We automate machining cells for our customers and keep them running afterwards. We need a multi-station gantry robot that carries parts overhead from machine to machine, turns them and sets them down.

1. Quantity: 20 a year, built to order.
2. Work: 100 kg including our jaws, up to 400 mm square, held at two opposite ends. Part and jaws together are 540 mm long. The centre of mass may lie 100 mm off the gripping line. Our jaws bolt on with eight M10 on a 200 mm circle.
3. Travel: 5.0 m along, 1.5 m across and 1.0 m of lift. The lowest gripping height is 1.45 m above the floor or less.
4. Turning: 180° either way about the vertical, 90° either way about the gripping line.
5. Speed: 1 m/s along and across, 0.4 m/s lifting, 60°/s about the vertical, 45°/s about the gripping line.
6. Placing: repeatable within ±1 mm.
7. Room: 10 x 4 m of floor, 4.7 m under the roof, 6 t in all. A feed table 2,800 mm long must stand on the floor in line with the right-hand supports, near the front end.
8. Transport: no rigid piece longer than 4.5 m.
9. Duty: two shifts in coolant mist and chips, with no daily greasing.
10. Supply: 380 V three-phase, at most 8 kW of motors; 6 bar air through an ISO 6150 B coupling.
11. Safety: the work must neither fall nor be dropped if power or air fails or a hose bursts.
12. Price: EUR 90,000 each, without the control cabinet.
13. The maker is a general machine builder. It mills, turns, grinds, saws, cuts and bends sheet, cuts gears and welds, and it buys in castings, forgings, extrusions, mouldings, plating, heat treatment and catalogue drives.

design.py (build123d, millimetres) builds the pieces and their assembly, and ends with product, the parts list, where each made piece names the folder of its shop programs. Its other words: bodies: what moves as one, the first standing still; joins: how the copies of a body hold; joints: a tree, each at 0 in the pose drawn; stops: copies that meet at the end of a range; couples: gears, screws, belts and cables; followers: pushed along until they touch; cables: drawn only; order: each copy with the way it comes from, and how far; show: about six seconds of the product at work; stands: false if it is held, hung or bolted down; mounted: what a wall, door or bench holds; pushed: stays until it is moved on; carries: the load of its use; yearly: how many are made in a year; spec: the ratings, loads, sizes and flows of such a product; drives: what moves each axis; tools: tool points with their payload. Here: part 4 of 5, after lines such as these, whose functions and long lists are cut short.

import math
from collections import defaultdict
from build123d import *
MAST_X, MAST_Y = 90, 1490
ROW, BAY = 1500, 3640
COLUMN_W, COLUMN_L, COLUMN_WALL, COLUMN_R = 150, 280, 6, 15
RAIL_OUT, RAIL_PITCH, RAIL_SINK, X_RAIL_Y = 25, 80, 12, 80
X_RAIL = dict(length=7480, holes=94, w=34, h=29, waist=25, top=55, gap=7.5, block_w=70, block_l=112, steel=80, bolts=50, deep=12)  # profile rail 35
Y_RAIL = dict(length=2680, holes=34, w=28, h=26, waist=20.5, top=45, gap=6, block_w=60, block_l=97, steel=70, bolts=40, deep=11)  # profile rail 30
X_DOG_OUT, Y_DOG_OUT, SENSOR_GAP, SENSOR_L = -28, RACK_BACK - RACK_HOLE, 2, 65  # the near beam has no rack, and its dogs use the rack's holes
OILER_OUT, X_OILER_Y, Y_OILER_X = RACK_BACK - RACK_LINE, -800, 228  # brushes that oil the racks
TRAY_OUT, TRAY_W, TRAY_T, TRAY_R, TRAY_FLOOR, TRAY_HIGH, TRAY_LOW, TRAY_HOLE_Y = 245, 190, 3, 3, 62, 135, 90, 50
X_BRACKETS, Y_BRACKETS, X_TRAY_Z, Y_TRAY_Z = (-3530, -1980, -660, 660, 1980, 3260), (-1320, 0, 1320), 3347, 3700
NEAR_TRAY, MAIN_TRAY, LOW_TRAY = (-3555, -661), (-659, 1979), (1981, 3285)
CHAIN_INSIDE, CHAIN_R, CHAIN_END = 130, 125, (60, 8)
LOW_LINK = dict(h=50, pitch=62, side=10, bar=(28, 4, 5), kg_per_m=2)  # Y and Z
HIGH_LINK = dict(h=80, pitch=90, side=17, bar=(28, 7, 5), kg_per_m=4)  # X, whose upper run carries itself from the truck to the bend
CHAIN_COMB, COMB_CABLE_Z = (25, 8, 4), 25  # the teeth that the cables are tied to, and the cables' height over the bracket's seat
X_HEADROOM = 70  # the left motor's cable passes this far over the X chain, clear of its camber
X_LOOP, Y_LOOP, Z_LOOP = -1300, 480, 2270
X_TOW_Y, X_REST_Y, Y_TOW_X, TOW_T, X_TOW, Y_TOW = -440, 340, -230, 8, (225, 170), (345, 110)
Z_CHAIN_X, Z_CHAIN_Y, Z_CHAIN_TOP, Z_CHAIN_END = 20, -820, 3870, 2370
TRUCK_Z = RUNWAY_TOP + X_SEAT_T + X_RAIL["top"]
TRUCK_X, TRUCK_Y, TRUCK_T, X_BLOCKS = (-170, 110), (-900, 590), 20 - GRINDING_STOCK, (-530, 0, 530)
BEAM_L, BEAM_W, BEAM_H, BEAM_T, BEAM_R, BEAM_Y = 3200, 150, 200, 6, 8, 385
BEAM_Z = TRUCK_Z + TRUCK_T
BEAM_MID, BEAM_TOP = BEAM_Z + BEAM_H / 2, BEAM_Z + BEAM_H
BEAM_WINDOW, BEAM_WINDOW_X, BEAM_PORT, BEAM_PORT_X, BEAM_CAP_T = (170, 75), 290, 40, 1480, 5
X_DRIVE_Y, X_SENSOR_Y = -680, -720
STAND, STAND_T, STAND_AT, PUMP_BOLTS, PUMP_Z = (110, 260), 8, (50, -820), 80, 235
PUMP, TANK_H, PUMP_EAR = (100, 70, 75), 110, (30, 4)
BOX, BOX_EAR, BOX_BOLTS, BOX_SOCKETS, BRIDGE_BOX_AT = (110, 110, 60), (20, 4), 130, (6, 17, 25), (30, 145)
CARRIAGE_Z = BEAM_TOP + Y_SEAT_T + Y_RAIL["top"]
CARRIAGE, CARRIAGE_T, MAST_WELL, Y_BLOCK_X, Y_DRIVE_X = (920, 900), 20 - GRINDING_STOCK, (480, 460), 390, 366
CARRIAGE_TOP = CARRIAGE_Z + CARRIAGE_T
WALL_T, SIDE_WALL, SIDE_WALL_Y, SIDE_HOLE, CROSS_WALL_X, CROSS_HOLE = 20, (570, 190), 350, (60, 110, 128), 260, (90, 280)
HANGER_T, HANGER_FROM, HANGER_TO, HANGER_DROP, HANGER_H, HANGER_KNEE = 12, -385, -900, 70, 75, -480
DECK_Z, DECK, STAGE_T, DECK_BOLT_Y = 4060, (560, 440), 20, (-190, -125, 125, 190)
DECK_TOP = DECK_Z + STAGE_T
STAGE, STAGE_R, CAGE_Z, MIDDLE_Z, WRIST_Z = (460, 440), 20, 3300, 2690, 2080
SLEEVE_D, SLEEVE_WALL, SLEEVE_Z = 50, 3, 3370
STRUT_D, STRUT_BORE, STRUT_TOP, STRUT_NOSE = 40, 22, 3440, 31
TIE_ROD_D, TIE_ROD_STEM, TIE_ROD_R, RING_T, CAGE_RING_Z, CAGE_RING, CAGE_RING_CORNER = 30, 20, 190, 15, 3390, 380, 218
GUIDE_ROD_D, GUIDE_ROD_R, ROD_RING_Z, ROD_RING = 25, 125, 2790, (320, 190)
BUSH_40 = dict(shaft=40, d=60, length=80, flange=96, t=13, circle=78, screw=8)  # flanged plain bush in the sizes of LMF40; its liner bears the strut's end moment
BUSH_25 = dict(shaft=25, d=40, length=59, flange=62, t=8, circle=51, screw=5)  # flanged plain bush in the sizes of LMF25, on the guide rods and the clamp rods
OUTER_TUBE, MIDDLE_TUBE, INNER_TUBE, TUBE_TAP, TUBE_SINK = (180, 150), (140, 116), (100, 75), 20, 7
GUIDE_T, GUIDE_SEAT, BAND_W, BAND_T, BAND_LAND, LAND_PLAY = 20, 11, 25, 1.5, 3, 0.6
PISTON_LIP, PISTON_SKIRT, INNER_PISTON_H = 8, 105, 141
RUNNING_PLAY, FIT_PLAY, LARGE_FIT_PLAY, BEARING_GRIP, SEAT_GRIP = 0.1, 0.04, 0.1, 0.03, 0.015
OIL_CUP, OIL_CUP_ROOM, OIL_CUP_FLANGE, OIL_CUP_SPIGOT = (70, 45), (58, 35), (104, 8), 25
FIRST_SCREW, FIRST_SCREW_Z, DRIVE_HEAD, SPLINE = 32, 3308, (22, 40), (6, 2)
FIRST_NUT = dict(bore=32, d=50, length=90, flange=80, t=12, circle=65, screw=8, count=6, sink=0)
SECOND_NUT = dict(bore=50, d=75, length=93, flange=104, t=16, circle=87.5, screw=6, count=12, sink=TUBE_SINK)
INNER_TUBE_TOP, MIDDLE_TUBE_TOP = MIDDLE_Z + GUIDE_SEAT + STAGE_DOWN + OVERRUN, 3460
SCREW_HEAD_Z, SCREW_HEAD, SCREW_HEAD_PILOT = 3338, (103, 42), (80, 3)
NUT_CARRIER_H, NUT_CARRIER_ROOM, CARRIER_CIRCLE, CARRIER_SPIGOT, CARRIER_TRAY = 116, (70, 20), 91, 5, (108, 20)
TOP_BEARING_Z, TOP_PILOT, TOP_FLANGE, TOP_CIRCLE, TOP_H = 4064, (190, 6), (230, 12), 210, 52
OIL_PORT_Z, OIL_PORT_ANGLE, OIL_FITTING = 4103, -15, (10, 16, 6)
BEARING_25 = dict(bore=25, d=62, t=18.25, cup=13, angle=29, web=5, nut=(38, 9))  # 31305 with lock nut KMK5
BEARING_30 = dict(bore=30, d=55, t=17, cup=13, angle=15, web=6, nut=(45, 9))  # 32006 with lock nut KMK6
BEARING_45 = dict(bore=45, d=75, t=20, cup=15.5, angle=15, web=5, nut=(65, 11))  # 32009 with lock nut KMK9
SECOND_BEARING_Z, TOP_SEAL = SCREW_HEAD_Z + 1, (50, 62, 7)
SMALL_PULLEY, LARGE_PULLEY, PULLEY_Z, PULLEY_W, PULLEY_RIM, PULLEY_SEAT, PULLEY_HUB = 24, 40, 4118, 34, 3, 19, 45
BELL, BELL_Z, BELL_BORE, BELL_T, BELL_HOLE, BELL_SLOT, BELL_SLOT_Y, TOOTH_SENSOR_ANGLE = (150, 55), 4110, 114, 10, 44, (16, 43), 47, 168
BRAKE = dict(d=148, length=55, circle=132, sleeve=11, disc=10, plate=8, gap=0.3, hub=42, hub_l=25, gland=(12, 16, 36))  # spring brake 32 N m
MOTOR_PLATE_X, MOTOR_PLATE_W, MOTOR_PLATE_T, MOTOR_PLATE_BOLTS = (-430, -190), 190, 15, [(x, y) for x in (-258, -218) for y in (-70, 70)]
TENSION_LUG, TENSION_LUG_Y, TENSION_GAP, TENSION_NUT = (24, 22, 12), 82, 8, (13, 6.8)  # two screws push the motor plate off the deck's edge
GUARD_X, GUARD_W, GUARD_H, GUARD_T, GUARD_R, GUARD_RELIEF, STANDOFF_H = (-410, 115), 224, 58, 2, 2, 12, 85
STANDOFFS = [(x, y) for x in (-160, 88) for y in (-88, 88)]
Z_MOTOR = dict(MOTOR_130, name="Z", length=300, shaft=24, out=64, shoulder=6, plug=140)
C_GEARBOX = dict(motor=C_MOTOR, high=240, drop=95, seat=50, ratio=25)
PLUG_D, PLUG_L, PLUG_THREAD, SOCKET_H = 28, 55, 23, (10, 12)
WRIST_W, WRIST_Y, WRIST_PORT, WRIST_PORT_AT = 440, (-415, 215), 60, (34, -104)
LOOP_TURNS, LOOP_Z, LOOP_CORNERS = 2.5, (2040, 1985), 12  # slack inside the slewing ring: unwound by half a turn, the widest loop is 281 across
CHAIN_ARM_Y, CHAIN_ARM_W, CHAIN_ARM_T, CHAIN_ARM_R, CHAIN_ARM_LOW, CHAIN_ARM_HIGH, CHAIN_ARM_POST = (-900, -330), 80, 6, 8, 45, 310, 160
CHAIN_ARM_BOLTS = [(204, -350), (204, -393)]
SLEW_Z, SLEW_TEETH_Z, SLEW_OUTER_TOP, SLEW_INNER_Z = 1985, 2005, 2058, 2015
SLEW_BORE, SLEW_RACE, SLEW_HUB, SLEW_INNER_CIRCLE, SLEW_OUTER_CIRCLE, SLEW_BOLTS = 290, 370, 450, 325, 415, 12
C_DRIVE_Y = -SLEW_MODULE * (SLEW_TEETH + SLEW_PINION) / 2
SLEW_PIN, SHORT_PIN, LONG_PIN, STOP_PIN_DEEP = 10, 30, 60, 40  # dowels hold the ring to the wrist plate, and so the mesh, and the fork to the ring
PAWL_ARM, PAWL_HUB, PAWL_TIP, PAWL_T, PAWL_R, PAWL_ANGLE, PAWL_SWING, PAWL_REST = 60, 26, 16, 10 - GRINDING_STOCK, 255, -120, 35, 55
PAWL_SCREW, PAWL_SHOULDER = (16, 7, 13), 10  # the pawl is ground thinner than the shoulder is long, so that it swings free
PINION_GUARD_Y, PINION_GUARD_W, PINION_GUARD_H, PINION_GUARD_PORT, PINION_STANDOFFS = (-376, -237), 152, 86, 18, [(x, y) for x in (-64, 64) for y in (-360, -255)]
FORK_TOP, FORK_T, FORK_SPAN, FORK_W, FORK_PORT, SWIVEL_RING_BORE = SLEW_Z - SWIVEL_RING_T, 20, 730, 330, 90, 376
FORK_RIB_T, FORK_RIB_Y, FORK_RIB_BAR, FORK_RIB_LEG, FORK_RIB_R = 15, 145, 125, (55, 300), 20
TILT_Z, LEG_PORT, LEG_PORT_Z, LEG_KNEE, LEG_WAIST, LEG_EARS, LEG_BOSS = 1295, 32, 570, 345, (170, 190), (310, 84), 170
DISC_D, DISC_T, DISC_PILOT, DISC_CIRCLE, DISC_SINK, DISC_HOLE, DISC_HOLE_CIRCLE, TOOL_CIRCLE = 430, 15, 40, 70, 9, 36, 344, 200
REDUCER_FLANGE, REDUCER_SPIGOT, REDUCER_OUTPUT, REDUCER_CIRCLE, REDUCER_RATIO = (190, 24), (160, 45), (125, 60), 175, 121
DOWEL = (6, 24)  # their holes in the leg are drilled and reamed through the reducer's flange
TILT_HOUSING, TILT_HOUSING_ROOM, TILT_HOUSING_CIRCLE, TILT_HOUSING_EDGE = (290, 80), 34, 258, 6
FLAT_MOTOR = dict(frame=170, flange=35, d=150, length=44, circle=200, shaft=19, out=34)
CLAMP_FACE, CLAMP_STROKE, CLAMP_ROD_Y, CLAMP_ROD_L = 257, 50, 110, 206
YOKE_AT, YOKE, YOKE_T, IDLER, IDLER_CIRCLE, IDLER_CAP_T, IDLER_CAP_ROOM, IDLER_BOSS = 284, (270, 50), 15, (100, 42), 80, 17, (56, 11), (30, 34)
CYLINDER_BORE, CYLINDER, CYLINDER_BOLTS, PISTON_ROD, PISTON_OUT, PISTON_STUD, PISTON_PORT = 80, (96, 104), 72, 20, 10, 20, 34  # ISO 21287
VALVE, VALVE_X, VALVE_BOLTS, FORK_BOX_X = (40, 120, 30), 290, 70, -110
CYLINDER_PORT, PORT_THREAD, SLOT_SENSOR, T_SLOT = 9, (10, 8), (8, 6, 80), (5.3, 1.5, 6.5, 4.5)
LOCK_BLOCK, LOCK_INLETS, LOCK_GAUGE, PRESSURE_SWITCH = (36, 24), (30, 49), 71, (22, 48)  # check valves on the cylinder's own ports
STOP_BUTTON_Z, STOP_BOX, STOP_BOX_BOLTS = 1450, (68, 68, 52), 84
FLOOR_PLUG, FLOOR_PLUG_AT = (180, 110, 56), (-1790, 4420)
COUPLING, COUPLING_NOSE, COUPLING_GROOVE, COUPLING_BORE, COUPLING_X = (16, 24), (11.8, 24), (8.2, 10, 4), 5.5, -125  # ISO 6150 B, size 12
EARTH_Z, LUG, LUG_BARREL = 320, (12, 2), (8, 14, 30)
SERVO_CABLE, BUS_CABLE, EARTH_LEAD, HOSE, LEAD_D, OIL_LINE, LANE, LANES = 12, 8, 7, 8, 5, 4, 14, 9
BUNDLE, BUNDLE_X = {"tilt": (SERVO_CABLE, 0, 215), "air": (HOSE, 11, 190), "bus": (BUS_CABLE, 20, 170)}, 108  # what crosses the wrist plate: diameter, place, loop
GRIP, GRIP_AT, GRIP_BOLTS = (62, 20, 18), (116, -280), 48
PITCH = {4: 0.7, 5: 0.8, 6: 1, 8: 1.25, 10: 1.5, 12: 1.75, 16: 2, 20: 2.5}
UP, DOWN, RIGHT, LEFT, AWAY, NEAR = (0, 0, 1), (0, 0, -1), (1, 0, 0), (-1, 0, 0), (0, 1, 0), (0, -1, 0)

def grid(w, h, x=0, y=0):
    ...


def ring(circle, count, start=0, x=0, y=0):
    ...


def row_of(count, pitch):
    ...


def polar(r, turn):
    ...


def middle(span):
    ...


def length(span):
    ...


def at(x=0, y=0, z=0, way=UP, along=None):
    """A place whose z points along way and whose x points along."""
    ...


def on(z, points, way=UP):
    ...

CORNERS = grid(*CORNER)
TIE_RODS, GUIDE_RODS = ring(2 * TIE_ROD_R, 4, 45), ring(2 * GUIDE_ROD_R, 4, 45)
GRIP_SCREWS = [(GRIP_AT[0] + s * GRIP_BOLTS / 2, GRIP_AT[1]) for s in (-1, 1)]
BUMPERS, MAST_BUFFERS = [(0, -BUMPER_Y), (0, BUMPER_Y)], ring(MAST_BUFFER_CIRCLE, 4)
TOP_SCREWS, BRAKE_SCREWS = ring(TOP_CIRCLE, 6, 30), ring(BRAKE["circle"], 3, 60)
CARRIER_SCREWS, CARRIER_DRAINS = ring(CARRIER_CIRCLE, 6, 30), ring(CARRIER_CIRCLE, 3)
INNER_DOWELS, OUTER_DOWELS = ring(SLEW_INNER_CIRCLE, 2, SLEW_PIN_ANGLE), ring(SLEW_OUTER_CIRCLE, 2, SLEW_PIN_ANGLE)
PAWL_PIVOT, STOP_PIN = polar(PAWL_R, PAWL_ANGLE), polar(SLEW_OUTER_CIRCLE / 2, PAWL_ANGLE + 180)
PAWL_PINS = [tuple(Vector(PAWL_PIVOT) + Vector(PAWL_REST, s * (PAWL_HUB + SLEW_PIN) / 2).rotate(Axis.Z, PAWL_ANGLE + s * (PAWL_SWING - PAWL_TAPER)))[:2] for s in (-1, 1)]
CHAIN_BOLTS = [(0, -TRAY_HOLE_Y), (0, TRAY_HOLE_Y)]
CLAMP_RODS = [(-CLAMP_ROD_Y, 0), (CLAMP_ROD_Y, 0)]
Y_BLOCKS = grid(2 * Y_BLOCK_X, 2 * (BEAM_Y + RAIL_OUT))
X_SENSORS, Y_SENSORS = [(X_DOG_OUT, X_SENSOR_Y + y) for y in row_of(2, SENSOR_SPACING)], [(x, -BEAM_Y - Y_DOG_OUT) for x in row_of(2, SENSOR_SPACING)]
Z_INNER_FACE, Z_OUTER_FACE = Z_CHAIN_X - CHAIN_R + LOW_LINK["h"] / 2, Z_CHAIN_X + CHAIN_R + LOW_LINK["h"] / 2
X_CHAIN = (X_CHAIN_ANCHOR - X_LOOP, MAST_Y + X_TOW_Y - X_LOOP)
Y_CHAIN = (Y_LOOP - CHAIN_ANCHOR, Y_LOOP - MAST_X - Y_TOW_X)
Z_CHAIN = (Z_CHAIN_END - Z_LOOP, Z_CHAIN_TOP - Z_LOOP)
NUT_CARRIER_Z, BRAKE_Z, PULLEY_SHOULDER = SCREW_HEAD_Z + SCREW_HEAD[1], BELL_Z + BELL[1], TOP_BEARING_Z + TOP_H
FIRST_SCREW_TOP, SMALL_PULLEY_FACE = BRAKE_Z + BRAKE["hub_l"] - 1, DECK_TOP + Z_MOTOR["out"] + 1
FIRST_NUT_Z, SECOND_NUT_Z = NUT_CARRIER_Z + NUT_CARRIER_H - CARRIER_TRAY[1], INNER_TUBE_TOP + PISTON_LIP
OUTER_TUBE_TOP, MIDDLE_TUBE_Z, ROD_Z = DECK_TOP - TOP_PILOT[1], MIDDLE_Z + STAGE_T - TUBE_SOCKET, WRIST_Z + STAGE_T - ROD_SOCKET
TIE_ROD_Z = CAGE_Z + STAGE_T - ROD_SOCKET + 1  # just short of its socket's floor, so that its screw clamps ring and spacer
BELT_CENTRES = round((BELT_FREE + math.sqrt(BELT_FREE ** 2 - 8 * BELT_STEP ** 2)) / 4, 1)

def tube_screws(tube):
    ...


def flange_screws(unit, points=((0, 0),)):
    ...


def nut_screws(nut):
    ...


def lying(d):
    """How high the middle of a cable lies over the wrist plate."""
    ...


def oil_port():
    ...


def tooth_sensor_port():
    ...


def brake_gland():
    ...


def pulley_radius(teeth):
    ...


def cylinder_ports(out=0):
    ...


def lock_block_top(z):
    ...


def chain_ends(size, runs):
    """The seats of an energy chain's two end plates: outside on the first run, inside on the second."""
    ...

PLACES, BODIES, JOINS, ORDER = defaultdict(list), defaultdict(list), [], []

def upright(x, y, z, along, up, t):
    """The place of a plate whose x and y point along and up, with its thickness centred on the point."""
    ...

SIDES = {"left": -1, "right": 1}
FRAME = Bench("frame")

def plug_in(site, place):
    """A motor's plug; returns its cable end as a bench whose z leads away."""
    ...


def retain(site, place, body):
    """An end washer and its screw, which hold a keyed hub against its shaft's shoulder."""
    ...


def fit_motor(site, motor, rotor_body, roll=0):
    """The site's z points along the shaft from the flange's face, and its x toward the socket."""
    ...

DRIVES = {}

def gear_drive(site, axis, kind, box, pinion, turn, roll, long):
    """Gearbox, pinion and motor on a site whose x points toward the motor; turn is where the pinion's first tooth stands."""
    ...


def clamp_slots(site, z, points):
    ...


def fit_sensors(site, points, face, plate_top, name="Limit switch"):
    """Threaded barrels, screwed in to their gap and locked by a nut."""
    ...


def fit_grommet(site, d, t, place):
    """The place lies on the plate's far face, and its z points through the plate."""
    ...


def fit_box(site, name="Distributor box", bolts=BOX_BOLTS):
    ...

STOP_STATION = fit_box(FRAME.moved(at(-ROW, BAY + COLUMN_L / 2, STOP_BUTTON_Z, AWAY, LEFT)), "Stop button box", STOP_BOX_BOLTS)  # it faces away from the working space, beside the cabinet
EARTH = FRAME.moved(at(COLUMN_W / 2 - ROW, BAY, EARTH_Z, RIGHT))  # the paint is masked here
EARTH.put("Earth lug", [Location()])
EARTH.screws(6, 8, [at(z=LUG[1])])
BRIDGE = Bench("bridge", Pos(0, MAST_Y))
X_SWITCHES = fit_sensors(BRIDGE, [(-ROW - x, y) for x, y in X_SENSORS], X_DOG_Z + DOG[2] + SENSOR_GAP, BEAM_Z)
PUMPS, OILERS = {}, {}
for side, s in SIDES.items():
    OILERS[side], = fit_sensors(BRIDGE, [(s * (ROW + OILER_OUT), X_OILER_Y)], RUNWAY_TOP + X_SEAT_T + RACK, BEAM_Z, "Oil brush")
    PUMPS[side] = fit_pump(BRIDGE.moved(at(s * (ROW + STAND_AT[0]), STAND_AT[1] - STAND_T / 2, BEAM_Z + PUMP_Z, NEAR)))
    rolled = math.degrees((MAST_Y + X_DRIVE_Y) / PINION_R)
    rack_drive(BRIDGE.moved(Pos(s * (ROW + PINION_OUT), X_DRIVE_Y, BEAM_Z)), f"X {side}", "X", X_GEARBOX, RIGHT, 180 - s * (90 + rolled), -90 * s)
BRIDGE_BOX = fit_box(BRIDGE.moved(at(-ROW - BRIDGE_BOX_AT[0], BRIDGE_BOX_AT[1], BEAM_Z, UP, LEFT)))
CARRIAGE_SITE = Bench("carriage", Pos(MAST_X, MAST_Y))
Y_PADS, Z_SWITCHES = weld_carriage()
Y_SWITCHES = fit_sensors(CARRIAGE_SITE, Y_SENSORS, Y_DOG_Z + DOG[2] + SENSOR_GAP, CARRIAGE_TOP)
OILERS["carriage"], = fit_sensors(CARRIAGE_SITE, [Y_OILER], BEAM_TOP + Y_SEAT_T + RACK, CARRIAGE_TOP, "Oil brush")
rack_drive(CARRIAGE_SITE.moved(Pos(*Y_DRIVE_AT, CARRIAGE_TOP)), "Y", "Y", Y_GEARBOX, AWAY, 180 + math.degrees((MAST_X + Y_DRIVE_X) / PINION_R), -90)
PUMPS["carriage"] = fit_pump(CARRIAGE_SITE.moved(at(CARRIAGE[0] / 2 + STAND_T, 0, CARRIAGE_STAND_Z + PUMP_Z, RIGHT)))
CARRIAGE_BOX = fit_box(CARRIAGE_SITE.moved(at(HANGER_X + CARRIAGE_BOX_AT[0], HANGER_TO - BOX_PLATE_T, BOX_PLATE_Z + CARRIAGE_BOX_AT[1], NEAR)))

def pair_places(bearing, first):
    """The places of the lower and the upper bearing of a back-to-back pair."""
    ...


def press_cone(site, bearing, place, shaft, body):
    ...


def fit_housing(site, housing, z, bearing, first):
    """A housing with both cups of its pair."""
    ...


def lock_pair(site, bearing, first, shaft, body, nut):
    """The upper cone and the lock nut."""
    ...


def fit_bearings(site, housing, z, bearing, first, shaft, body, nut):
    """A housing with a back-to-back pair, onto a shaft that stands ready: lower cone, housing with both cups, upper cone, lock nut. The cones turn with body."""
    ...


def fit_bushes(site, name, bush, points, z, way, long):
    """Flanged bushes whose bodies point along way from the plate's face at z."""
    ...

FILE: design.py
def build_cylinder(mast):
    """The screw cylinder is built on the bench from the inside out, each part on the pilot of the last. Its top bearing housing is screwed to the deck, and the rest comes up into it from below."""
    last = mast.aside(body="last stage")
    stage, fixed = last.moved(body="middle stage"), last.moved(body="carriage")
    last.put("Inner tube", [at(z=WRIST_Z + STAGE_T)])
    last.put("Inner piston", [at(z=INNER_TUBE_TOP)])
    last.band(MIDDLE_TUBE[1], INNER_TUBE_TOP + INNER_PISTON_H)
    _, screw = last.step([last.copy("Second ball nut", at(z=SECOND_NUT_Z)), last.copy("Second ball screw", at(z=SECOND_BEARING_Z), "second screw")], UP, 280)
    last.screws(6, 30, on(SECOND_NUT_Z + SECOND_NUT["t"] - SECOND_NUT["sink"], nut_screws(SECOND_NUT)))
    fit_bearings(stage, "Screw head", SCREW_HEAD_Z, BEARING_45, SECOND_BEARING_Z, [screw], "second screw", "KMK9")
    stage.put("Nut carrier", [at(z=NUT_CARRIER_Z)])
    stage.screws(6, 110, on(FIRST_NUT_Z, CARRIER_SCREWS))
    stage.put("Middle tube", [at(z=MIDDLE_TUBE_Z)], DOWN, MIDDLE_TUBE_TOP - WRIST_Z)
    stage.screws(6, 45, on(NUT_CARRIER_Z + NUT_CARRIER_H - TUBE_SINK, tube_screws(MIDDLE_TUBE)))
    stage.band(OUTER_TUBE[1], NUT_CARRIER_Z + NUT_CARRIER_H)
    turning = stage.moved(body="first screw")
    _, screw, _ = stage.step([stage.copy("First ball nut", at(z=FIRST_NUT_Z)), turning.copy("First ball screw", at(z=TOP_BEARING_Z)), turning.copy("Drive head", at(z=FIRST_SCREW_Z))], UP, 200)
    stage.screws(8, 30, on(FIRST_NUT_Z + FIRST_NUT["t"], nut_screws(FIRST_NUT)))
    press_cone(fixed, BEARING_25, pair_places(BEARING_25, TOP_BEARING_Z)[0], [screw], "first screw")
    fixed.put("Outer tube", [at(z=CAGE_Z)], DOWN, OUTER_TUBE_TOP - WRIST_Z)
    fit_guide(fixed, "Outer guide", CAGE_Z, OUTER_TUBE, MIDDLE_TUBE, 30)
    housing = fit_housing(mast, "Top bearing housing", TOP_BEARING_Z, BEARING_25, TOP_BEARING_Z)
    mast.screws(8, 25, on(DECK_TOP + TOP_FLANGE[1], TOP_SCREWS))
    mast.fit(last, "screw cylinder", DOWN, FIRST_SCREW_TOP - SLEEVE_Z + 20)
    mast.screws(6, 35, on(DECK_TOP + TOP_FLANGE[1], tube_screws(OUTER_TUBE)))
    lock_pair(mast, BEARING_25, TOP_BEARING_Z, [screw], "first screw", "KMK5")
    mast.join("press", "Top seal", [at(z=PULLEY_SHOULDER, way=DOWN)], UP, housing, 90)
    inlet = mast.moved(Pos(0, 0, TOP_BEARING_Z) * oil_port())
    inlet.put("Oil fitting", [Location()], UP, 10)
    return inlet.moved(Pos(0, 0, OIL_FITTING[1]))


def fit_guide(site, name, z, sits_in, runs_on, long):
    guide = site.aside()
    guide.put(name, [at(z=z)])
    guide.band(runs_on[0] + 2 * BAND_T, z + GUIDE_SEAT)
    site.fit(guide, name.lower(), DOWN, z - WRIST_Z + 20)
    site.screws(6, long, on(z - GUIDE_T + TUBE_SINK, tube_screws(sits_in), DOWN))


def fit_slewing_ring(wrist):
    """The dowels go in before the screws are tightened."""
    ring_pair = wrist.aside()
    _, outer = ring_pair.step([ring_pair.copy("Slewing inner ring", at(z=SLEW_Z)), ring_pair.copy("Slewing outer ring", at(z=SLEW_Z), "fork")], UP, 0)
    pin, = ring_pair.moved(body="fork").join("press", "Stop pin", on(SLEW_OUTER_TOP - STOP_PIN_DEEP, [STOP_PIN]), UP, [outer], LONG_PIN)
    rests = wrist.join("press", "Short dowel", on(WRIST_Z - PAWL_SHOULDER, PAWL_PINS), UP, ["Wrist plate-1"], SHORT_PIN + 5)
    wrist.put("Stop pawl", [at(*PAWL_PIVOT, WRIST_Z - RUNNING_PLAY - PAWL_SHOULDER, UP, (*polar(1, PAWL_ANGLE), 0))], DOWN, 20, "stop pawl")
    wrist.put("Pawl screw", on(WRIST_Z, [PAWL_PIVOT], DOWN), DOWN, 30)
    wrist.fit(ring_pair, "slewing ring", DOWN, 40)
    wrist.join("press", "Short dowel", on(WRIST_Z - SHORT_PIN / 2, INNER_DOWELS), UP, ["Wrist plate-1"], SHORT_PIN + 10)
    wrist.screws(12, 40, on(WRIST_Z + STAGE_T, ring(SLEW_INNER_CIRCLE, SLEW_BOLTS)))
    return pin, rests


def build_mast():
    mast = CARRIAGE_SITE
    oil_inlet = build_cylinder(mast)
    mast.put("Tie rod", on(TIE_ROD_Z, TIE_RODS), DOWN, DECK_Z - WRIST_Z)
    mast.screws(12, 35, on(DECK_TOP, TIE_RODS))
    mast.put("Cage ring", [at(z=CAGE_RING_Z)], DOWN, CAGE_RING_Z - WRIST_Z + 20)
    mast.put("Cage spacer", on(CAGE_Z + STAGE_T, TIE_RODS), DOWN, CAGE_RING_Z - WRIST_Z)
    cage = mast.aside()
    cage.put("Cage plate", [at(z=CAGE_Z)])
    fit_bushes(cage, "Plain bush 40", BUSH_40, CORNERS, CAGE_Z, UP, 20)
    cage.put("Bumper", on(CAGE_Z, BUMPERS, DOWN), DOWN)
    mast.fit(cage, "cage plate", DOWN, CAGE_Z - WRIST_Z + 100)
    mast.screws(12, 40, on(CAGE_Z, TIE_RODS, DOWN))

    stage = mast.aside(body="middle stage")
    stage.put("Middle plate", [at(z=MIDDLE_Z)])
    fit_bushes(stage, "Plain bush 25", BUSH_25, GUIDE_RODS, MIDDLE_Z, UP, 16)
    stage.put("Bumper", on(MIDDLE_Z, BUMPERS, DOWN), DOWN)
    stage.put("Mast buffer", on(MIDDLE_Z + STAGE_T, MAST_BUFFERS))
    for strut, corner in zip(stage.put("Strut", on(MIDDLE_Z + STAGE_T, CORNERS)), CORNERS):
        stage.join("press", "Wrapped bush", on(MIDDLE_Z + STAGE_T - STRUT_NOSE, [corner]), DOWN, [strut])
    stage.put("Lock nut KMK7", on(MIDDLE_Z, CORNERS, DOWN), DOWN, 20)
    rods = stage.moved(body="last stage")
    rods.put("Guide rod", on(ROD_Z, GUIDE_RODS), DOWN, 150)
    rods.put("Rod ring", [at(z=ROD_RING_Z)], UP, STRUT_TOP - ROD_RING_Z + 20)
    rods.screws(10, 35, on(ROD_RING_Z + RING_T, GUIDE_RODS))
    mast.fit(stage, "middle stage", DOWN, STRUT_TOP - WRIST_Z)
    fit_guide(mast.moved(body="middle stage"), "Middle guide", MIDDLE_Z, MIDDLE_TUBE, INNER_TUBE, 45)

    wrist = mast.aside(body="last stage")
    wrist.put("Wrist plate", [at(z=WRIST_Z)])
    wrist.put("Corner rod", on(ROD_Z, CORNERS))
    wrist.screws(10, 35, on(WRIST_Z, CORNERS, DOWN))
    swivel_stop = fit_slewing_ring(wrist)
    gear_drive(wrist.moved(at(0, C_DRIVE_Y, WRIST_Z + STAGE_T, UP, NEAR)), "C", "C", C_GEARBOX, "Swivel pinion", 180, -90, 30)
    wrist.put("Standoff", on(WRIST_Z, PINION_STANDOFFS, DOWN), DOWN)
    wrist.put("Pinion guard", [at(0, PINION_GUARD_Y[0], WRIST_Z - STANDOFF_H - GUARD_T, UP, AWAY)], DOWN, PINION_GUARD_H + 20)
    wrist.screws(6, 12, on(WRIST_Z - STANDOFF_H - GUARD_T, PINION_STANDOFFS, DOWN), "Button screw")
    fit_grommet(wrist, WRIST_PORT, STAGE_T, at(*WRIST_PORT_AT, WRIST_Z))
    wrist.put("Cable grip", on(WRIST_Z + STAGE_T, [GRIP_AT]))
    wrist.screws(5, 30, on(WRIST_Z + STAGE_T + GRIP[2], GRIP_SCREWS))
    wrist.put("Chain arm", [at(Z_OUTER_FACE, CHAIN_ARM_Y[0], WRIST_Z + STAGE_T, UP, NEAR)])
    wrist.screws(8, 20, on(WRIST_Z + STAGE_T + CHAIN_ARM_T, CHAIN_ARM_BOLTS))
    mast.fit(wrist, "wrist plate", DOWN, ROD_RING_Z - WRIST_Z + 20)
    wrist = mast.moved(body="last stage")
    wrist.put("Oil cup", [at(z=WRIST_Z)], DOWN, 130)
    wrist.screws(6, 45, on(WRIST_Z - OIL_CUP_FLANGE[1], tube_screws(INNER_TUBE), DOWN))
    wrist.screws(8, 10, [at(z=WRIST_Z - OIL_CUP[1], way=DOWN)])
    wrist.screws(10, 35, on(WRIST_Z, GUIDE_RODS, DOWN))
    return oil_inlet, swivel_stop

def fit_belt_drive():
    mast, edge = CARRIAGE_SITE, -DECK[0] / 2
    drive = mast.aside()
    plate = drive.put("Motor plate", [at(z=DECK_TOP)])
    for y in -TENSION_LUG_Y, TENSION_LUG_Y:
        drive.weld("Tension lug", [at(edge - TENSION_GAP, y, DECK_TOP - TENSION_LUG[1] / 2, LEFT, NEAR)], DOWN, plate)
    for y in -TENSION_LUG_Y, TENSION_LUG_Y:
        pusher = drive.aside(at(edge, y, DECK_Z + STAGE_T / 2, LEFT))
        screw, = pusher.screws(8, 30, [at(z=30)])
        pusher.put("Tension nut", [at(z=TENSION_GAP + TENSION_LUG[2])], DOWN, 30)
        drive.fit(pusher, screw.lower(), LEFT, 30)
    parts, plug = fit_motor(drive.moved(at(-BELT_CENTRES, 0, DECK_TOP, UP, AWAY)), Z_MOTOR, "Z rotor", 90)
    mast.fit(drive, "Z motor", UP, Z_MOTOR["length"] + 20)
    clamp_slots(mast, DECK_TOP + MOTOR_PLATE_T, MOTOR_PLATE_BOLTS)
    belt = mast.aside(at(z=PULLEY_Z, along=LEFT))
    belt.put("Large pulley", [at(along=LEFT)], body="first screw")
    belt.put("Small pulley", [at(BELT_CENTRES)], body="Z rotor")
    belt.steps.append({"put": [belt.copy("Toothed belt", at(z=PULLEY_W / 2))], "in_place": "wound"})
    mast.fit(belt, "belt drive", UP, FIRST_SCREW_TOP - DECK_TOP)
    retain(mast, at(-BELT_CENTRES, 0, SMALL_PULLEY_FACE), "Z rotor")
    mast.put("Brake bell", [at(z=BELL_Z)], UP, FIRST_SCREW_TOP - DECK_TOP)
    sensor, = fit_sensors(mast.moved(Pos(0, 0, BELL_Z) * tooth_sensor_port()), [(0, 0)], pulley_radius(LARGE_PULLEY) + 1.5 - BELL[0] / 2, 0, "Tooth sensor")
    mast.put("Standoff", on(DECK_TOP, STANDOFFS))
    mast.put("Belt guard", [at(middle(GUARD_X), 0, DECK_TOP + STANDOFF_H + GUARD_T, DOWN)], UP, GUARD_H + 30)
    mast.screws(6, 12, on(DECK_TOP + STANDOFF_H + GUARD_T, STANDOFFS), "Button screw")
    mast.step([mast.copy("Screw brake", at(z=BRAKE_Z)), mast.copy("Screw brake rotor", at(z=BRAKE_Z), "first screw")], UP, 40)
    mast.screws(6, 120, on(BRAKE_Z + BRAKE["length"], BRAKE_SCREWS))
    retain(mast, at(z=BRAKE_Z + BRAKE["hub_l"]), "first screw")
    DRIVES["Z"] = dict(motor=parts, plug=plug, sensor=sensor)


OIL_INLET, (SWIVEL_PIN, PAWL_RESTS) = build_mast()
fit_belt_drive()


# Fork
def fit_disc(site, z, way, long):
    """The disc's back lies at z, and it faces along way."""
    site = site.moved(at(z=z, way=way))
    site.put("Disc", [Location()], UP, 20)
    site.put(f"Cap screw M8x{long}", on(DISC_T - DISC_SINK, ring(DISC_CIRCLE, 6)), UP, 60, then=(400, 0, 0))


def fit_tilt_drive(leg):
    """The leg's z points outward from its outer face, y up."""
    leg.join("press", "Dowel", on(-DOWEL[1] / 2, ring(REDUCER_CIRCLE, 2)), UP, ["Drive leg-1"], DOWEL[1])
    _, output, hub = leg.step([leg.copy("Tilt reducer"), leg.copy("Tilt reducer output", body="driven disc"), leg.copy("Tilt reducer input", body="A rotor")], UP, 80)
    leg.screws(8, 40, on(REDUCER_FLANGE[1], ring(REDUCER_CIRCLE, 8, 22.5)))
    leg.put("Tilt housing", [Location()])
    leg.screws(8, 100, on(TILT_HOUSING[1], ring(TILT_HOUSING_CIRCLE, 6)))
    back = leg.moved(at(z=TILT_HOUSING[1]))
    parts = back.step([back.copy("Tilt motor"), back.copy("Tilt motor rotor", body="A rotor")], UP, 90)
    back.screws(8, 45, on(FLAT_MOTOR["flange"] - DISC_SINK, flange_screws(FLAT_MOTOR)))
    DRIVES["A"] = dict(motor=parts, output=output, input=hub, plug=plug_in(back, at(0, FLAT_MOTOR["frame"] / 2, FLAT_MOTOR["flange"] / 2, AWAY)))
    fit_disc(leg.moved(body="driven disc"), -REDUCER_OUTPUT[1], DOWN, 20)


def fit_clamp(axis):
    """The site's z runs along the discs' axis from the mast toward the right leg, y up."""
    outside, seat, back = FORK_SPAN / 2 + FORK_T, YOKE_AT + YOKE_T, CLAMP_FACE + DISC_T
    fit_bushes(axis, "Plain bush 25", BUSH_25, CLAMP_RODS, outside, DOWN, 16)
    slide = axis.aside(body="clamp")
    yoke = slide.put("Clamp yoke", [at(z=YOKE_AT)])
    slide.join("press", "Shaft seal", [at(z=YOKE_AT + 2)], DOWN, yoke, 15)
    slide.put("Clamp rod", on(seat, CLAMP_RODS))
    slide.screws(10, 35, on(YOKE_AT, CLAMP_RODS, DOWN))
    spindle = slide.put("Idler spindle", [at(z=back)], DOWN, 90, "idler disc")
    fit_bearings(slide, "Idler housing", seat, BEARING_30, seat + 1, spindle, "idler disc", "KMK6")
    slide.put("Idler cap", [at(z=seat + IDLER[1])], UP, 20)
    slide.screws(6, 70, on(seat + IDLER[1] + IDLER_CAP_T, ring(IDLER_CIRCLE, 4, 45)))
    fit_disc(slide.moved(body="idler disc"), back, DOWN, 16)
    axis.fit(slide, "clamp slide", DOWN, CLAMP_ROD_L + 10)
    cylinder = axis.moved(at(z=outside))
    barrel, _ = cylinder.step([cylinder.copy("Air cylinder"), cylinder.copy("Air cylinder rod", body="clamp")], UP, 40)
    cylinder.join("clamp", "Piston sensor", [Location()], UP, [barrel], CYLINDER[1])
    cylinder.screws(8, 120, on(CYLINDER[1], grid(CYLINDER_BOLTS, CYLINDER_BOLTS)))
    cylinder.put("Lock block", [Location()], AWAY, 20)
    cylinder.put("Banjo bolt", cylinder_ports(LOCK_BLOCK[1]), AWAY, 40)
    cylinder.put("Pressure switch", [lock_block_top(LOCK_GAUGE)], AWAY, 15)
    return cylinder


def build_fork():
    """The fork is welded on a mandrel through both legs, and ground and drilled afterwards."""
    fork, under, outside = CARRIAGE_SITE.aside(body="fork"), FORK_TOP - FORK_T, FORK_SPAN / 2 + FORK_T
    top = fork.put("Fork top", [at(z=under)])
    legs = fork.weld("Drive leg", [at(-FORK_SPAN / 2, 0, TILT_Z, LEFT, NEAR)], LEFT, top) + fork.weld("Clamp leg", [at(FORK_SPAN / 2, 0, TILT_Z, RIGHT)], RIGHT, top)
    for e in (-1, 1):
        fork.weld("Fork rib", [upright(0, e * FORK_RIB_Y, under, RIGHT, UP, FORK_RIB_T)], (0, e, 0), top + legs, 100)
    fork.weld("Swivel ring", [at(z=FORK_TOP)], UP, top)
    fit_grommet(fork, FORK_PORT, FORK_T, at(z=under))
    for s in (-1, 1):
        fit_grommet(fork, LEG_PORT, FORK_T, at(s * FORK_SPAN / 2, 0, TILT_Z + LEG_PORT_Z, (s, 0, 0)))
    fork.put("Valve", [at(VALVE_X, 0, under, DOWN)], DOWN)
    fork.screws(5, 45, on(under - VALVE[2], [(VALVE_X, s * VALVE_BOLTS / 2) for s in (-1, 1)], DOWN))
    box = fit_box(fork.moved(at(FORK_BOX_X, 0, under, DOWN, NEAR)))
    fit_tilt_drive(fork.moved(at(-outside, 0, TILT_Z, LEFT, NEAR)))
    cylinder = fit_clamp(fork.moved(at(0, 0, TILT_Z, RIGHT)))
    CARRIAGE_SITE.fit(fork, "fork", DOWN, 100)
    fork = CARRIAGE_SITE.moved(body="fork")
    fork.join("press", "Long dowel", on(under, OUTER_DOWELS), DOWN, top, LONG_PIN + 5)
    fork.screws(12, 65, on(under, ring(SLEW_OUTER_CIRCLE, SLEW_BOLTS), DOWN))
    return box, cylinder


FORK_BOX, CLAMP_CYLINDER = build_fork()

# Energy chains: x leads along both runs, and the first run lies toward -y
LAST, FORK = CARRIAGE_SITE.moved(body="last stage"), CARRIAGE_SITE.moved(body="fork")
X_TRACK = FRAME.moved(at(-ROW - TRAY_OUT, X_LOOP, X_TRAY_Z + TRAY_T + HIGH_LINK["h"] / 2 + CHAIN_R, RIGHT))
Y_TRACK = BRIDGE.moved(at(Y_LOOP, BEAM_Y + TRAY_OUT, Y_TRAY_Z + TRAY_T + LOW_LINK["h"] / 2 + CHAIN_R, AWAY, LEFT))
Z_TRACK = CARRIAGE_SITE.moved(at(Z_CHAIN_X, Z_CHAIN_Y, Z_LOOP, NEAR, UP))
CHAINS = {"X": (X_TRACK, chain_ends(HIGH_LINK, X_CHAIN), ("frame", TRAY_T), ("bridge", TOW_T)),
          "Y": (Y_TRACK, chain_ends(LOW_LINK, Y_CHAIN), ("bridge", TRAY_T), ("carriage", TOW_T)),
          "Z": (Z_TRACK, chain_ends(LOW_LINK, Z_CHAIN), ("last stage", CHAIN_ARM_T), ("carriage", HANGER_T))}
for axis, (track, seats, *ends) in CHAINS.items():
    brackets = [track.moved(at(x, y, 0, AWAY), body) for (x, y), (body, _) in zip(seats, ends)]
    # A chain is laid in with its brackets on, and bent into place
    ORDER.append({"put": [track.copy(f"{axis} energy chain")] + [bracket.copy(f"{axis} chain bracket") for bracket in brackets], "in_place": "threaded"})
    for bracket, (_, t) in zip(brackets, ends):
        bracket.screws(6, {TRAY_T: 10, CHAIN_ARM_T: 12, TOW_T: 16, HANGER_T: 20}[t], on(-t, CHAIN_BOLTS, DOWN), "Button screw")
FLOOR_SITE = FRAME.moved(Pos(*FLOOR_PLUG_AT))
FLOOR_SITE.put("Cabinet plug", [Location()])
AIR_INLET = FLOOR_SITE.moved(at(COUPLING_X, 0, COUPLING[0] / 2, AWAY))
AIR_INLET.put("Air coupling", [Location()])


# ---------------------------------------------------------------- Cables
# Cables and oil lines are tied to the chains' combs and clipped to the steelwork every 300; ties and clips are left out
def route(d, finish, *corners):
    """A cable along straight runs between (body, point) corners, which it rounds at a little over three diameters."""
    points = [Vector(point) for _, point in corners]
    ways = [(b - a).normalized() for a, b in zip(points, points[1:])]
    through = [(corners[0][0], points[0], ways[0])]
    for (body, _), point, before, after in zip(corners[1:], points[1:], ways, ways[1:]):
        back = 3.2 * d * math.tan(math.radians(before.get_angle(after)) / 2)
        through += [(body, point - before * back, before), (body, point + after * back, after)] if back > 1 else [(body, point, after)]
    through.append((corners[-1][0], points[-1], ways[-1]))
    return {"d": d, "finish": finish, "through": [[body, [round(v, 1) for v in point], [round(v, 3) for v in way]] for body, point, way in through]}


def via(site, *points):
    return [(site.body, site.point(*point)) for point in points]


def through_chain(axis, lane):
    """From a chain's fixed end round its bend to its moving end."""
    track, seats, (first, _), (second, _) = CHAINS[axis]
    start, end = [(x + CHAIN_END[0] / 2, y + COMB_CABLE_Z, lane) for x, y in seats]
    corner = CHAIN_R / math.cos(math.radians(15))
    bend = [(x, y, lane) for x, y in ring(2 * corner, 12, 105)[5::-1]]
    way = via(track.moved(body=first), start, *bend[:3]) + via(track.moved(body=second), *bend[3:], end)
    return way[::-1] if axis == "Z" else way


def into(end, straight=45):
    return via(end, (0, 0, straight), (0, 0, 0))


def socket(box, k):
    """A distributor box's socket, as a bench whose z leads away."""
    return box.moved(at(row_of(*BOX_SOCKETS[:2])[k], BOX[1] / 2 + BOX_SOCKETS[2], BOX[2] / 2, AWAY))


X_RUN_Z, Y_RUN_Z = BEAM_Z + COMB_CABLE_Z, Y_TRACK.point(0, CHAIN_R)[2]
X_LANE, Y_LANE = -ROW - TRAY_OUT, BEAM_Y + TRAY_OUT
Y_FEED_Z = Y_RUN_Z - 2 * CHAIN_R


def up_to_bridge(lane):
    """From the cabinet's plug on the floor, up beside the far left column, along the tray and through the X chain."""
    x, y = FLOOR_PLUG_AT[0] + lane, FLOOR_PLUG_AT[1] - FLOOR_PLUG[1] / 2
    floor, tray = FLOOR_PLUG[2] / 2, X_RUN_Z - 2 * CHAIN_R
    hanging = [(x, y, floor), (x, y - 170, floor), (x, BAY + 330, 260), (x, BAY - 30, 1300), (x, BAY - 230, 2500), (X_LANE + lane, LOW_TRAY[1] + 80, tray)]
    return via(FRAME, *hanging) + through_chain("X", lane)


def over_to_carriage(lane):
    """From the X chain along the left truck into the Y tray and through the Y chain."""
    y = Y_LANE - lane
    return via(BRIDGE, (X_LANE + lane, X_REST_Y + 90, X_RUN_Z), (X_LANE + lane, y, X_RUN_Z + 15), (-ROW + 110, y, Y_FEED_Z)) + through_chain("Y", -lane)


def round_z_motor(lane, z, y):
    """From the Y chain along the carriage's left edge to its front."""
    x = -CARRIAGE[0] / 2 + 15
    return via(CARRIAGE_SITE, (x, Y_LANE - lane, Y_RUN_Z), (x, SIDE_WALL_Y - 50, z), (x, -150, z), (-CROSS_WALL_X - 70, y, z))


def down_to_wrist(lane, z, z_lane):
    x, y = Z_CHAIN_X - CHAIN_R, -BEAM_Y - RAIL_OUT
    return round_z_motor(lane, z, y) + via(CARRIAGE_SITE, (x, y, z), (x, Z_CHAIN_Y - z_lane, z)) + out_of_z_chain(z_lane)


def out_of_z_chain(z_lane):
    return through_chain("Z", z_lane) + via(LAST, (Z_CHAIN_X + CHAIN_R, Z_CHAIN_Y - z_lane, Z_CHAIN_END + 75))


def into_fork(name, y):
    """Along the wrist plate, down its port and round the loop that winds and unwinds as the fork swivels."""
    (d, lane, across), corners = BUNDLE[name], round(LOOP_TURNS * LOOP_CORNERS) + 1
    x, z, drop = BUNDLE_X + lane, WRIST_Z + STAGE_T + lying(d), (WRIST_PORT_AT[0] - 10 + lane, WRIST_PORT_AT[1] + d)
    levels = [LOOP_Z[0] + lane + length(LOOP_Z) * k / (corners - 1) for k in range(corners)]
    loop = [(u, v, level) for (u, v), level in zip(3 * ring(across, LOOP_CORNERS, -30), levels)]
    way = via(LAST, (x, -680, Z_CHAIN_END + 75), (x, -680, z), (x, lane / 2 - 235, z), (drop[0], lane / 2 - 172, z), (*drop, z), (*drop, levels[0]), *loop[: corners // 2])
    return way + via(FORK, *loop[corners // 2:], (-across / 2, 0, levels[-1]), (-across / 4, y, levels[-1]), (0, y, levels[-1]))


def to_carriage_box(k, z):
    """From the carriage's front wall along the chain hanger and over the box plate into a socket."""
    end = socket(CARRIAGE_BOX, k)
    x, _, low = end.point()
    return via(CARRIAGE_SITE, (x - MAST_X, -SIDE_WALL_Y - WALL_T - 7.5, z)) + into(end, z - low)

def make_cables():
    lanes, port_z, valve_z = row_of(LANES, LANE), TILT_Z + LEG_PORT_Z, FORK_TOP - FORK_T - VALVE[2] / 2
    plug, outside, fitting = {axis: drive["plug"] for axis, drive in DRIVES.items()}, FORK_SPAN / 2 + FORK_T, VALVE[0] / 2 + 14
    x_plug, y_plug, c_plug = (Vector(plug[axis].point()) - Vector(MAST_X, MAST_Y) for axis in ("X right", "Y", "C"))
    edge, over, front, low = -ROW - TRUCK_X[1] - 25, BEAM_Z + 38, -SIDE_WALL_Y - WALL_T - 7.5, CARRIAGE_TOP + 48
    box_z, brake_z, hole_z = FORK_TOP - FORK_T - BOX[2] / 2, BRAKE_Z + BRAKE["gland"][2], CARRIAGE_TOP + SIDE_HOLE[2]
    over_chain = BEAM_Z + HIGH_LINK["h"] + X_HEADROOM
    cables = []

    def lay(d, finish, *parts):
        cables.append(route(d, finish, *[corner for part in parts for corner in part]))

    lay(SERVO_CABLE, ORANGE, up_to_bridge(lanes[8]), via(BRIDGE, (X_LANE + lanes[8], 25 - BEAM_Y, X_RUN_Z), (BEAM_PORT_X - 200, 25 - BEAM_Y, X_RUN_Z), (BEAM_PORT_X, 25 - BEAM_Y, BEAM_MID), (BEAM_PORT_X, -600, BEAM_MID),
                                                          (ROW + 100, -600, x_plug.Z), (ROW + 150, x_plug.Y + 80, x_plug.Z)), into(plug["X right"], 120))
    lay(SERVO_CABLE, ORANGE, up_to_bridge(lanes[7]), via(BRIDGE, (X_LANE + lanes[7], X_TOW_Y + 110, X_RUN_Z), (X_LANE + lanes[7], X_TOW_Y + 110, over_chain), (X_LANE + lanes[7], x_plug.Y, over_chain)), into(plug["X left"]))
    lay(SERVO_CABLE, ORANGE, up_to_bridge(lanes[5]), over_to_carriage(lanes[5]), via(CARRIAGE_SITE, (-310, Y_LANE - lanes[5], Y_RUN_Z), (-310, BEAM_Y + 50, Y_RUN_Z), (y_plug.X + 45, BEAM_Y + 50, y_plug.Z)), into(plug["Y"]))
    lay(SERVO_CABLE, ORANGE, up_to_bridge(lanes[3]), over_to_carriage(lanes[3]), via(CARRIAGE_SITE, (-BELT_CENTRES, Y_LANE - lanes[3], Y_RUN_Z)), into(plug["Z"], 120))
    lay(BUS_CABLE, GREY, up_to_bridge(lanes[4]), over_to_carriage(lanes[4]), via(CARRIAGE_SITE, (-330, Y_LANE - lanes[4], Y_RUN_Z), (-330, SIDE_WALL_Y - 30, Y_RUN_Z + 15), (-330, DECK[1] / 2 + 20, DECK_TOP + 10), (0, DECK[1] / 2 - 20, DECK_TOP + 10),
                                                                                  (0, DECK[1] / 2 - 50, brake_z)), via(CARRIAGE_SITE.moved(Pos(0, 0, BRAKE_Z) * brake_gland()), (0, 0, 0)))
    lay(SERVO_CABLE, GREY, up_to_bridge(lanes[2]), over_to_carriage(lanes[2]), down_to_wrist(lanes[2], low + 16, -1.5 * LANE), via(LAST, (c_plug.X + 45, c_plug.Y, Z_CHAIN_END + 75)), into(plug["C"]))
    lay(SERVO_CABLE, GREY, up_to_bridge(lanes[1]), over_to_carriage(lanes[1]), down_to_wrist(lanes[1], low + 30, -0.5 * LANE), into_fork("tilt", -12),
        via(FORK, (0, -12, port_z), (-outside + 60, 0, port_z), (-outside - 30, 0, port_z), (-outside - 10, 0, port_z - 120), (-outside - 10, 0, TILT_Z + 310)), into(plug["A"], 40))
    lay(HOSE, BLUE, via(AIR_INLET, (0, 0, 0), (0, 0, -200)), up_to_bridge(lanes[0])[2:], over_to_carriage(lanes[0]), down_to_wrist(lanes[0], low + 42, 0.5 * LANE), into_fork("air", 0), via(FORK, (0, 0, valve_z - 35), (VALVE_X - 75, -9, valve_z), (VALVE_X - fitting, -9, valve_z)))
    for y, z in zip((-9, 9), LOCK_INLETS):  # from the valve to the lock block on the cylinder
        lay(6, BLUE, via(FORK, (VALVE_X + fitting, y, valve_z), (outside - 40, y, valve_z), (outside - 40, y, port_z), (outside + 22, y, port_z), (outside + 9, y, port_z - 80), (outside + 9, y, TILT_Z + 220)), into(CLAMP_CYLINDER.moved(lock_block_top(z) * Pos(0, 0, 14)), 50))
    lay(BUS_CABLE, BLACK_RUBBER, up_to_bridge(lanes[6]), via(BRIDGE, (X_LANE + lanes[6], -20, X_RUN_Z)), into(socket(BRIDGE_BOX, 5), 85))
    lay(BUS_CABLE, BLACK_RUBBER, into(socket(BRIDGE_BOX, 4), 35)[::-1], via(BRIDGE, (X_LANE + lanes[7], 30, X_RUN_Z + 15)), over_to_carriage(lanes[7]), round_z_motor(lanes[7], low + 4, front), to_carriage_box(0, low + 4))
    lay(BUS_CABLE, BLACK_RUBBER, to_carriage_box(2, low + 10)[:0:-1], via(CARRIAGE_SITE, (Z_CHAIN_X - CHAIN_R, Z_CHAIN_Y - 1.5 * LANE, low + 10)), out_of_z_chain(1.5 * LANE), into_fork("bus", 10),
        via(FORK, (0, 10, box_z), (0, 85, box_z), (FORK_BOX_X - 135, 85, box_z)), into(socket(FORK_BOX, 0), 55))
    lay(BUS_CABLE, BLACK_RUBBER, via(STOP_STATION, (0, -STOP_BOX[1] / 2 - 20, STOP_BOX[2] / 2), (0, -170, STOP_BOX[2] / 2)), via(FRAME, (-ROW, BAY + 412, 130), (-ROW, BAY + 500, 110), (-ROW, BAY + 620, 28)),
        via(FLOOR_SITE, (lanes[8] + LANE - 2, -150, FLOOR_PLUG[2] / 2), (lanes[8] + LANE - 2, -FLOOR_PLUG[1] / 2, FLOOR_PLUG[2] / 2)))
    lay(EARTH_LEAD, GREEN_YELLOW, via(EARTH, (0, -LUG_BARREL[2], LUG_BARREL[0] / 2 + 0.5), (0, 190 - EARTH_Z, LUG_BARREL[0] / 2 + 0.5)), via(FRAME, (-ROW + COLUMN_W / 2 + 5, BAY + 500, 190), (-ROW, BAY + 645, 28)),
        via(FLOOR_SITE, (lanes[8] + LANE + 8, -125, FLOOR_PLUG[2] / 2), (lanes[8] + LANE + 8, -FLOOR_PLUG[1] / 2, FLOOR_PLUG[2] / 2)))

    # Leads of the switches, the sensors, the lubricators and the valve
    x, passing = -ROW - X_DOG_OUT, X_DRIVE_Y + 60
    lay(LEAD_D, BLACK_RUBBER, into(X_SWITCHES[0], 18)[::-1], via(BRIDGE, (x, passing, over), (edge, passing, over), (edge, -60, over + 15)), into(socket(BRIDGE_BOX, 2), 125))
    lay(LEAD_D, BLACK_RUBBER, into(X_SWITCHES[1], 18)[::-1], via(BRIDGE, (x - 35, passing + 30, over + 6), (edge - 10, passing + 30, over + 6), (edge - 10, -80, over + 25)), into(socket(BRIDGE_BOX, 1), 145))
    pump = lambda site, s: via(site, (s * PUMP[0] / 2, -50, PUMP[1] / 2), (s * (PUMP[0] / 2 + 30), -50, PUMP[1] / 2))
    lay(LEAD_D, BLACK_RUBBER, pump(PUMPS["left"], -1), via(BRIDGE, (edge, -620, over + 20), (edge, -120, over + 20)), into(socket(BRIDGE_BOX, 3), 110))
    lay(LEAD_D, BLACK_RUBBER, pump(PUMPS["right"], 1), via(BRIDGE, (-edge, -620, BEAM_MID + 12), (BEAM_PORT_X, -620, BEAM_MID + 12), (BEAM_PORT_X, -BEAM_Y, BEAM_MID + 12), (edge - 10, -BEAM_Y, BEAM_MID + 12), (edge - 10, -160, over + 30)), into(socket(BRIDGE_BOX, 0), 165))
    lay(LEAD_D, BLACK_RUBBER, pump(PUMPS["carriage"], -1), via(CARRIAGE_SITE, (CARRIAGE[0] / 2 - 20, -200, low - 12), (Y_BLOCK_X, front, low - 12)), to_carriage_box(5, low - 12))
    out_of_wall = lambda k, x, z: via(CARRIAGE_SITE, (x, front - 15, z)) + to_carriage_box(k, low)[1:]
    for switch, (x, y), z in zip(Y_SWITCHES, Y_SENSORS, (hole_z - 8, hole_z - 16)):  # both Y switches share a socket, on its pins 2 and 4, and so do both Z switches
        lay(LEAD_D, BLACK_RUBBER, into(switch, 18)[::-1], via(CARRIAGE_SITE, (x, y + 25, z), (SIDE_HOLE[1] - 8, y + 25, z)), out_of_wall(1, SIDE_HOLE[1] - 8, z))
    for switch, x, z in zip(Z_SWITCHES, (228, 220), (hole_z - 8, hole_z)):
        _, y, level = Vector(switch.point(0, 0, 50)) - Vector(MAST_X, MAST_Y)
        rising = [(x, y, level), (x, y, z)] if level < CARRIAGE_Z else [(x, y, level)]
        lay(LEAD_D, BLACK_RUBBER, into(switch, 50)[::-1], via(CARRIAGE_SITE, *rising, (x, -CROSS_HOLE[1], z), (SIDE_HOLE[1], -CROSS_HOLE[1], z)), out_of_wall(3, SIDE_HOLE[1], z))
    x, y, _ = Vector(DRIVES["Z"]["sensor"].point(0, 0, 18)) - Vector(MAST_X, MAST_Y)
    lay(LEAD_D, BLACK_RUBBER, into(DRIVES["Z"]["sensor"], 18)[::-1], via(CARRIAGE_SITE, (x, y, DECK_TOP + 4), (x, -70, DECK_TOP + 4), (-100, -105, DECK_TOP + 4), (-100, -DECK[1] / 2 - 25, DECK_TOP + 4), (-100, -CROSS_HOLE[1], hole_z + 10), (SIDE_HOLE[1], -CROSS_HOLE[1], hole_z + 10)),
        out_of_wall(4, SIDE_HOLE[1], hole_z + 10))

    def from_fork_box(k, z):
        """Out of a socket and back along the box toward the clamp."""
        reach = 17 + 9 * (5 - k)
        return into(socket(FORK_BOX, k), reach)[::-1] + via(FORK, (FORK_BOX_X - BOX[1] / 2 - BOX_SOCKETS[2] - reach, -85, z), (VALVE_X - 100, -85, z))

    lay(LEAD_D, BLACK_RUBBER, from_fork_box(5, box_z), via(FORK, (VALVE_X - 100, 9, box_z), (VALVE_X - 60, 9, valve_z), (VALVE_X - fitting, 9, valve_z)))
    gauge, slot = CLAMP_CYLINDER.moved(lock_block_top(LOCK_GAUGE) * Pos(0, 0, PRESSURE_SWITCH[1])), CLAMP_CYLINDER.moved(Pos((CYLINDER[0] + SLOT_SENSOR[1]) / 2, 0, (CYLINDER[1] + SLOT_SENSOR[2]) / 2))
    for k, z, end in (4, port_z + 7, into(gauge, 40)), (3, port_z - 7, via(slot, (0, 100, 18)) + into(slot, 18)):
        lay(LEAD_D, BLACK_RUBBER, from_fork_box(k, box_z - 7 * (5 - k)), via(FORK, (VALVE_X - 20, 0, z), (outside + 19, 0, z), (outside + 9, 0, z - 80), (outside + 9, 0, TILT_Z + 260)), end)

    # Oil lines from each lubricator to its guide blocks and its rack brush, and from the carriage's to the top of the screw cylinder
    for side, s in SIDES.items():
        row, outlet, under = lambda *points: via(BRIDGE, *[(s * (ROW + x), y, z) for x, y, z in points]), BEAM_Z + PUMP_Z - 78, TRUCK_Z - 14
        for k, block in enumerate(X_BLOCKS):
            x, y, port = 76 + 6 * k, STAND_AT[1] - 66 + 8 * k, block - X_RAIL["block_l"] / 2 + 8
            lay(OIL_LINE, AMBER, row((STAND_AT[0] + PUMP[0] / 2, y, outlet), (TRUCK_X[1] + 10, y, outlet), (TRUCK_X[1] + 10, y, under), (x, y, under), (x, port, under), (RAIL_OUT + X_RAIL["block_w"] / 2 - 1, port, under)))
        x, y = STAND_AT[0] - PUMP[0] / 2, STAND_AT[1] - 30
        lay(OIL_LINE, AMBER, row((x, y, outlet), (x - 18, y, outlet), (x - 18, y, OILERS[side].point(z=16)[2])), into(OILERS[side], 16))
    under, x = CARRIAGE_Z - 9, CARRIAGE[0] / 2 + STAND_T + 12
    for k, (block, y) in enumerate(Y_BLOCKS[::-1]):
        turn, lane, port = PUMP[0] / 2 + 20 + 6 * k, 310 - 6 * k, block - math.copysign(Y_RAIL["block_l"] / 2, block)
        lay(OIL_LINE, AMBER, via(CARRIAGE_SITE, (x + 10 * k, PUMP[0] / 2, under), (x + 10 * k, turn, under), (lane, turn, under), (lane, y, under), (port, y, under)))
    over, wall = CARRIAGE_TOP + 63, CROSS_WALL_X + 28
    lay(OIL_LINE, AMBER, via(CARRIAGE_SITE, (x, PUMP[0] / 2, over - 40), (x, 80, over - 40), (wall, 80, over - 40), (wall, 0, over), (Y_OILER_X, 0, over)), into(OILERS["carriage"], over - OILERS["carriage"].point()[2]))
    lay(OIL_LINE, AMBER, via(CARRIAGE_SITE, (x, -PUMP[0] / 2, over - 55), (x, -110, over - 55), (wall, -110, over - 55), (wall, -110, OIL_PORT_Z)), into(OIL_INLET, 100))
    return cables


# ---------------------------------------------------------------- Pieces
S235, C45, SHAFT, STAINLESS, ALUMINIUM = "mild steel S235", "steel C45", "hardened shaft steel", "stainless steel 304", "aluminium 6061-T6"
PAINT, OLIVE, FLOOR_PAINT, BLACK_PAINT, BLACKENED, CHROME, SILVER = "#b9bcae paint", "#a39a6a paint", "#262524 paint", "#121212 paint", "blackened steel", "chrome", "aluminium"
ORANGE, GREY, BLUE, BLACK_RUBBER, BLACK_PLASTIC = "#b5652a plastic", "#4a4038 plastic", "#24384f plastic", "black rubber", "#161616 plastic"
AMBER, GREEN_YELLOW = "#8f7a3c plastic", "#8a9a24 plastic"

MADE = [
    (S235, FLOOR_PAINT, ["Floor plate", "Short floor plate"]),
    (S235, PAINT, ["Base plate", "Short base plate", "Column tube", "Button column tube", "Brace", "Brace strip", "Foot gusset", "Inner foot gusset", "Head gusset", "End head rib", "Middle head rib", "End head plate", "Middle head plate",
                   "End pad", "Middle pad", "Inner runway shell", "Outer runway shell", "Near tray runway shell", "Far tray runway shell", "Window liner", "Runway seat", "Limit dog", "Striker pad", "Stop plate", "Runway buffer spacer", "Beam buffer spacer",
                   "Splice backer", "Tie tube", "Tie plate", "Tie cap", "Tie rib", "Bracket backer", "Bracket foot", "Bracket arm", "Bracket rib", "Main tray side", "Near tray side", "Low tray side",
                   "Left truck plate", "Right truck plate", "Beam shell", "Tray beam shell", "Beam cap", "Beam gusset", "Beam seat", "Beam stop", "Truck tow plate", "Pump stand",
                   "Carriage base", "Carriage side wall", "Carriage cross wall", "Carriage tow plate", "Chain hanger", "Chain arm", "Deck", "Belt guard"]),
    (S235, OLIVE, ["Splice plate", "Box plate"]),
    (S235, BLACKENED, ["Drive plate", "Motor plate", "Tension lug", "Stop pawl", "Cage ring", "Cage plate", "Middle plate", "Rod ring", "Wrist plate", "Clamp yoke"]),
    (S235, BLACK_PAINT, ["Swivel ring", "Fork top", "Fork rib", "Drive leg", "Clamp leg", "Pinion guard"]),
    (C45, BLACKENED, ["Top bearing housing", "Brake bell", "Nut carrier", "Screw head", "Inner piston", "Outer guide", "Middle guide", "Oil cup", "Cage spacer", "Idler spindle", "Idler housing", "Idler cap"]),
    (C45, BLACK_PAINT, ["Disc"]),
    (C45, CHROME, ["Outer tube", "Middle tube", "Inner tube", "Tie rod"]),
    (SHAFT, CHROME, ["Strut", "Guide rod", "Corner rod", "Clamp rod"]),
    (STAINLESS, "stainless steel", ["Strut sleeve", "Switch sleeve", "Switch boss"]),
    (ALUMINIUM, BLACK_PAINT, ["Tilt housing"]),
]


def thread(d, long, places, pitch=None, male=False):
    """Threads that run down from each place."""
    end = lambda place, z: [round(v, 3) for v in (place * Pos(0, 0, z)).position]
    return [{"male": male, "d": d, "pitch": pitch or PITCH[d], "from": end(place, 0), "to": end(place, -long)} for place in places]


def bought(name, grams, finish="steel", material="steel", threads=()):
    return {"bought": name, "grams": grams, "finish": finish, "material": material, **({"threads": list(threads)} if threads else {})}


def guide_set(name, rail, size, rail_grams, block_grams):
    unit = f"profile rail guide {size}, {rail['length']} long{' in two butted lengths' * (rail['length'] > 4000)}, with its blocks"
    return {f"{name} rail": bought(unit, rail_grams, BLACKENED),
            f"{name} guide block": bought(unit, block_grams, threads=thread(8, rail["deep"], on(rail["top"], grid(rail["bolts"], rail["bolts"]))))}


def socket_thread(place):
    return thread(PLUG_THREAD, SOCKET_H[1], [place * Pos(0, 0, sum(SOCKET_H))], 1, True)


def servo_set(motor, unit, case_grams, rotor_grams):
    name, end = motor["name"], thread(8, 20, [at(z=motor["out"])]) if motor is Z_MOTOR else ()
    return {f"{name} motor": bought(unit, case_grams, BLACK_PAINT, "aluminium", socket_thread(at(motor["frame"] / 2 - 1, 0, -motor["plug"], RIGHT))), f"{name} motor rotor": bought(unit, rotor_grams, threads=end)}
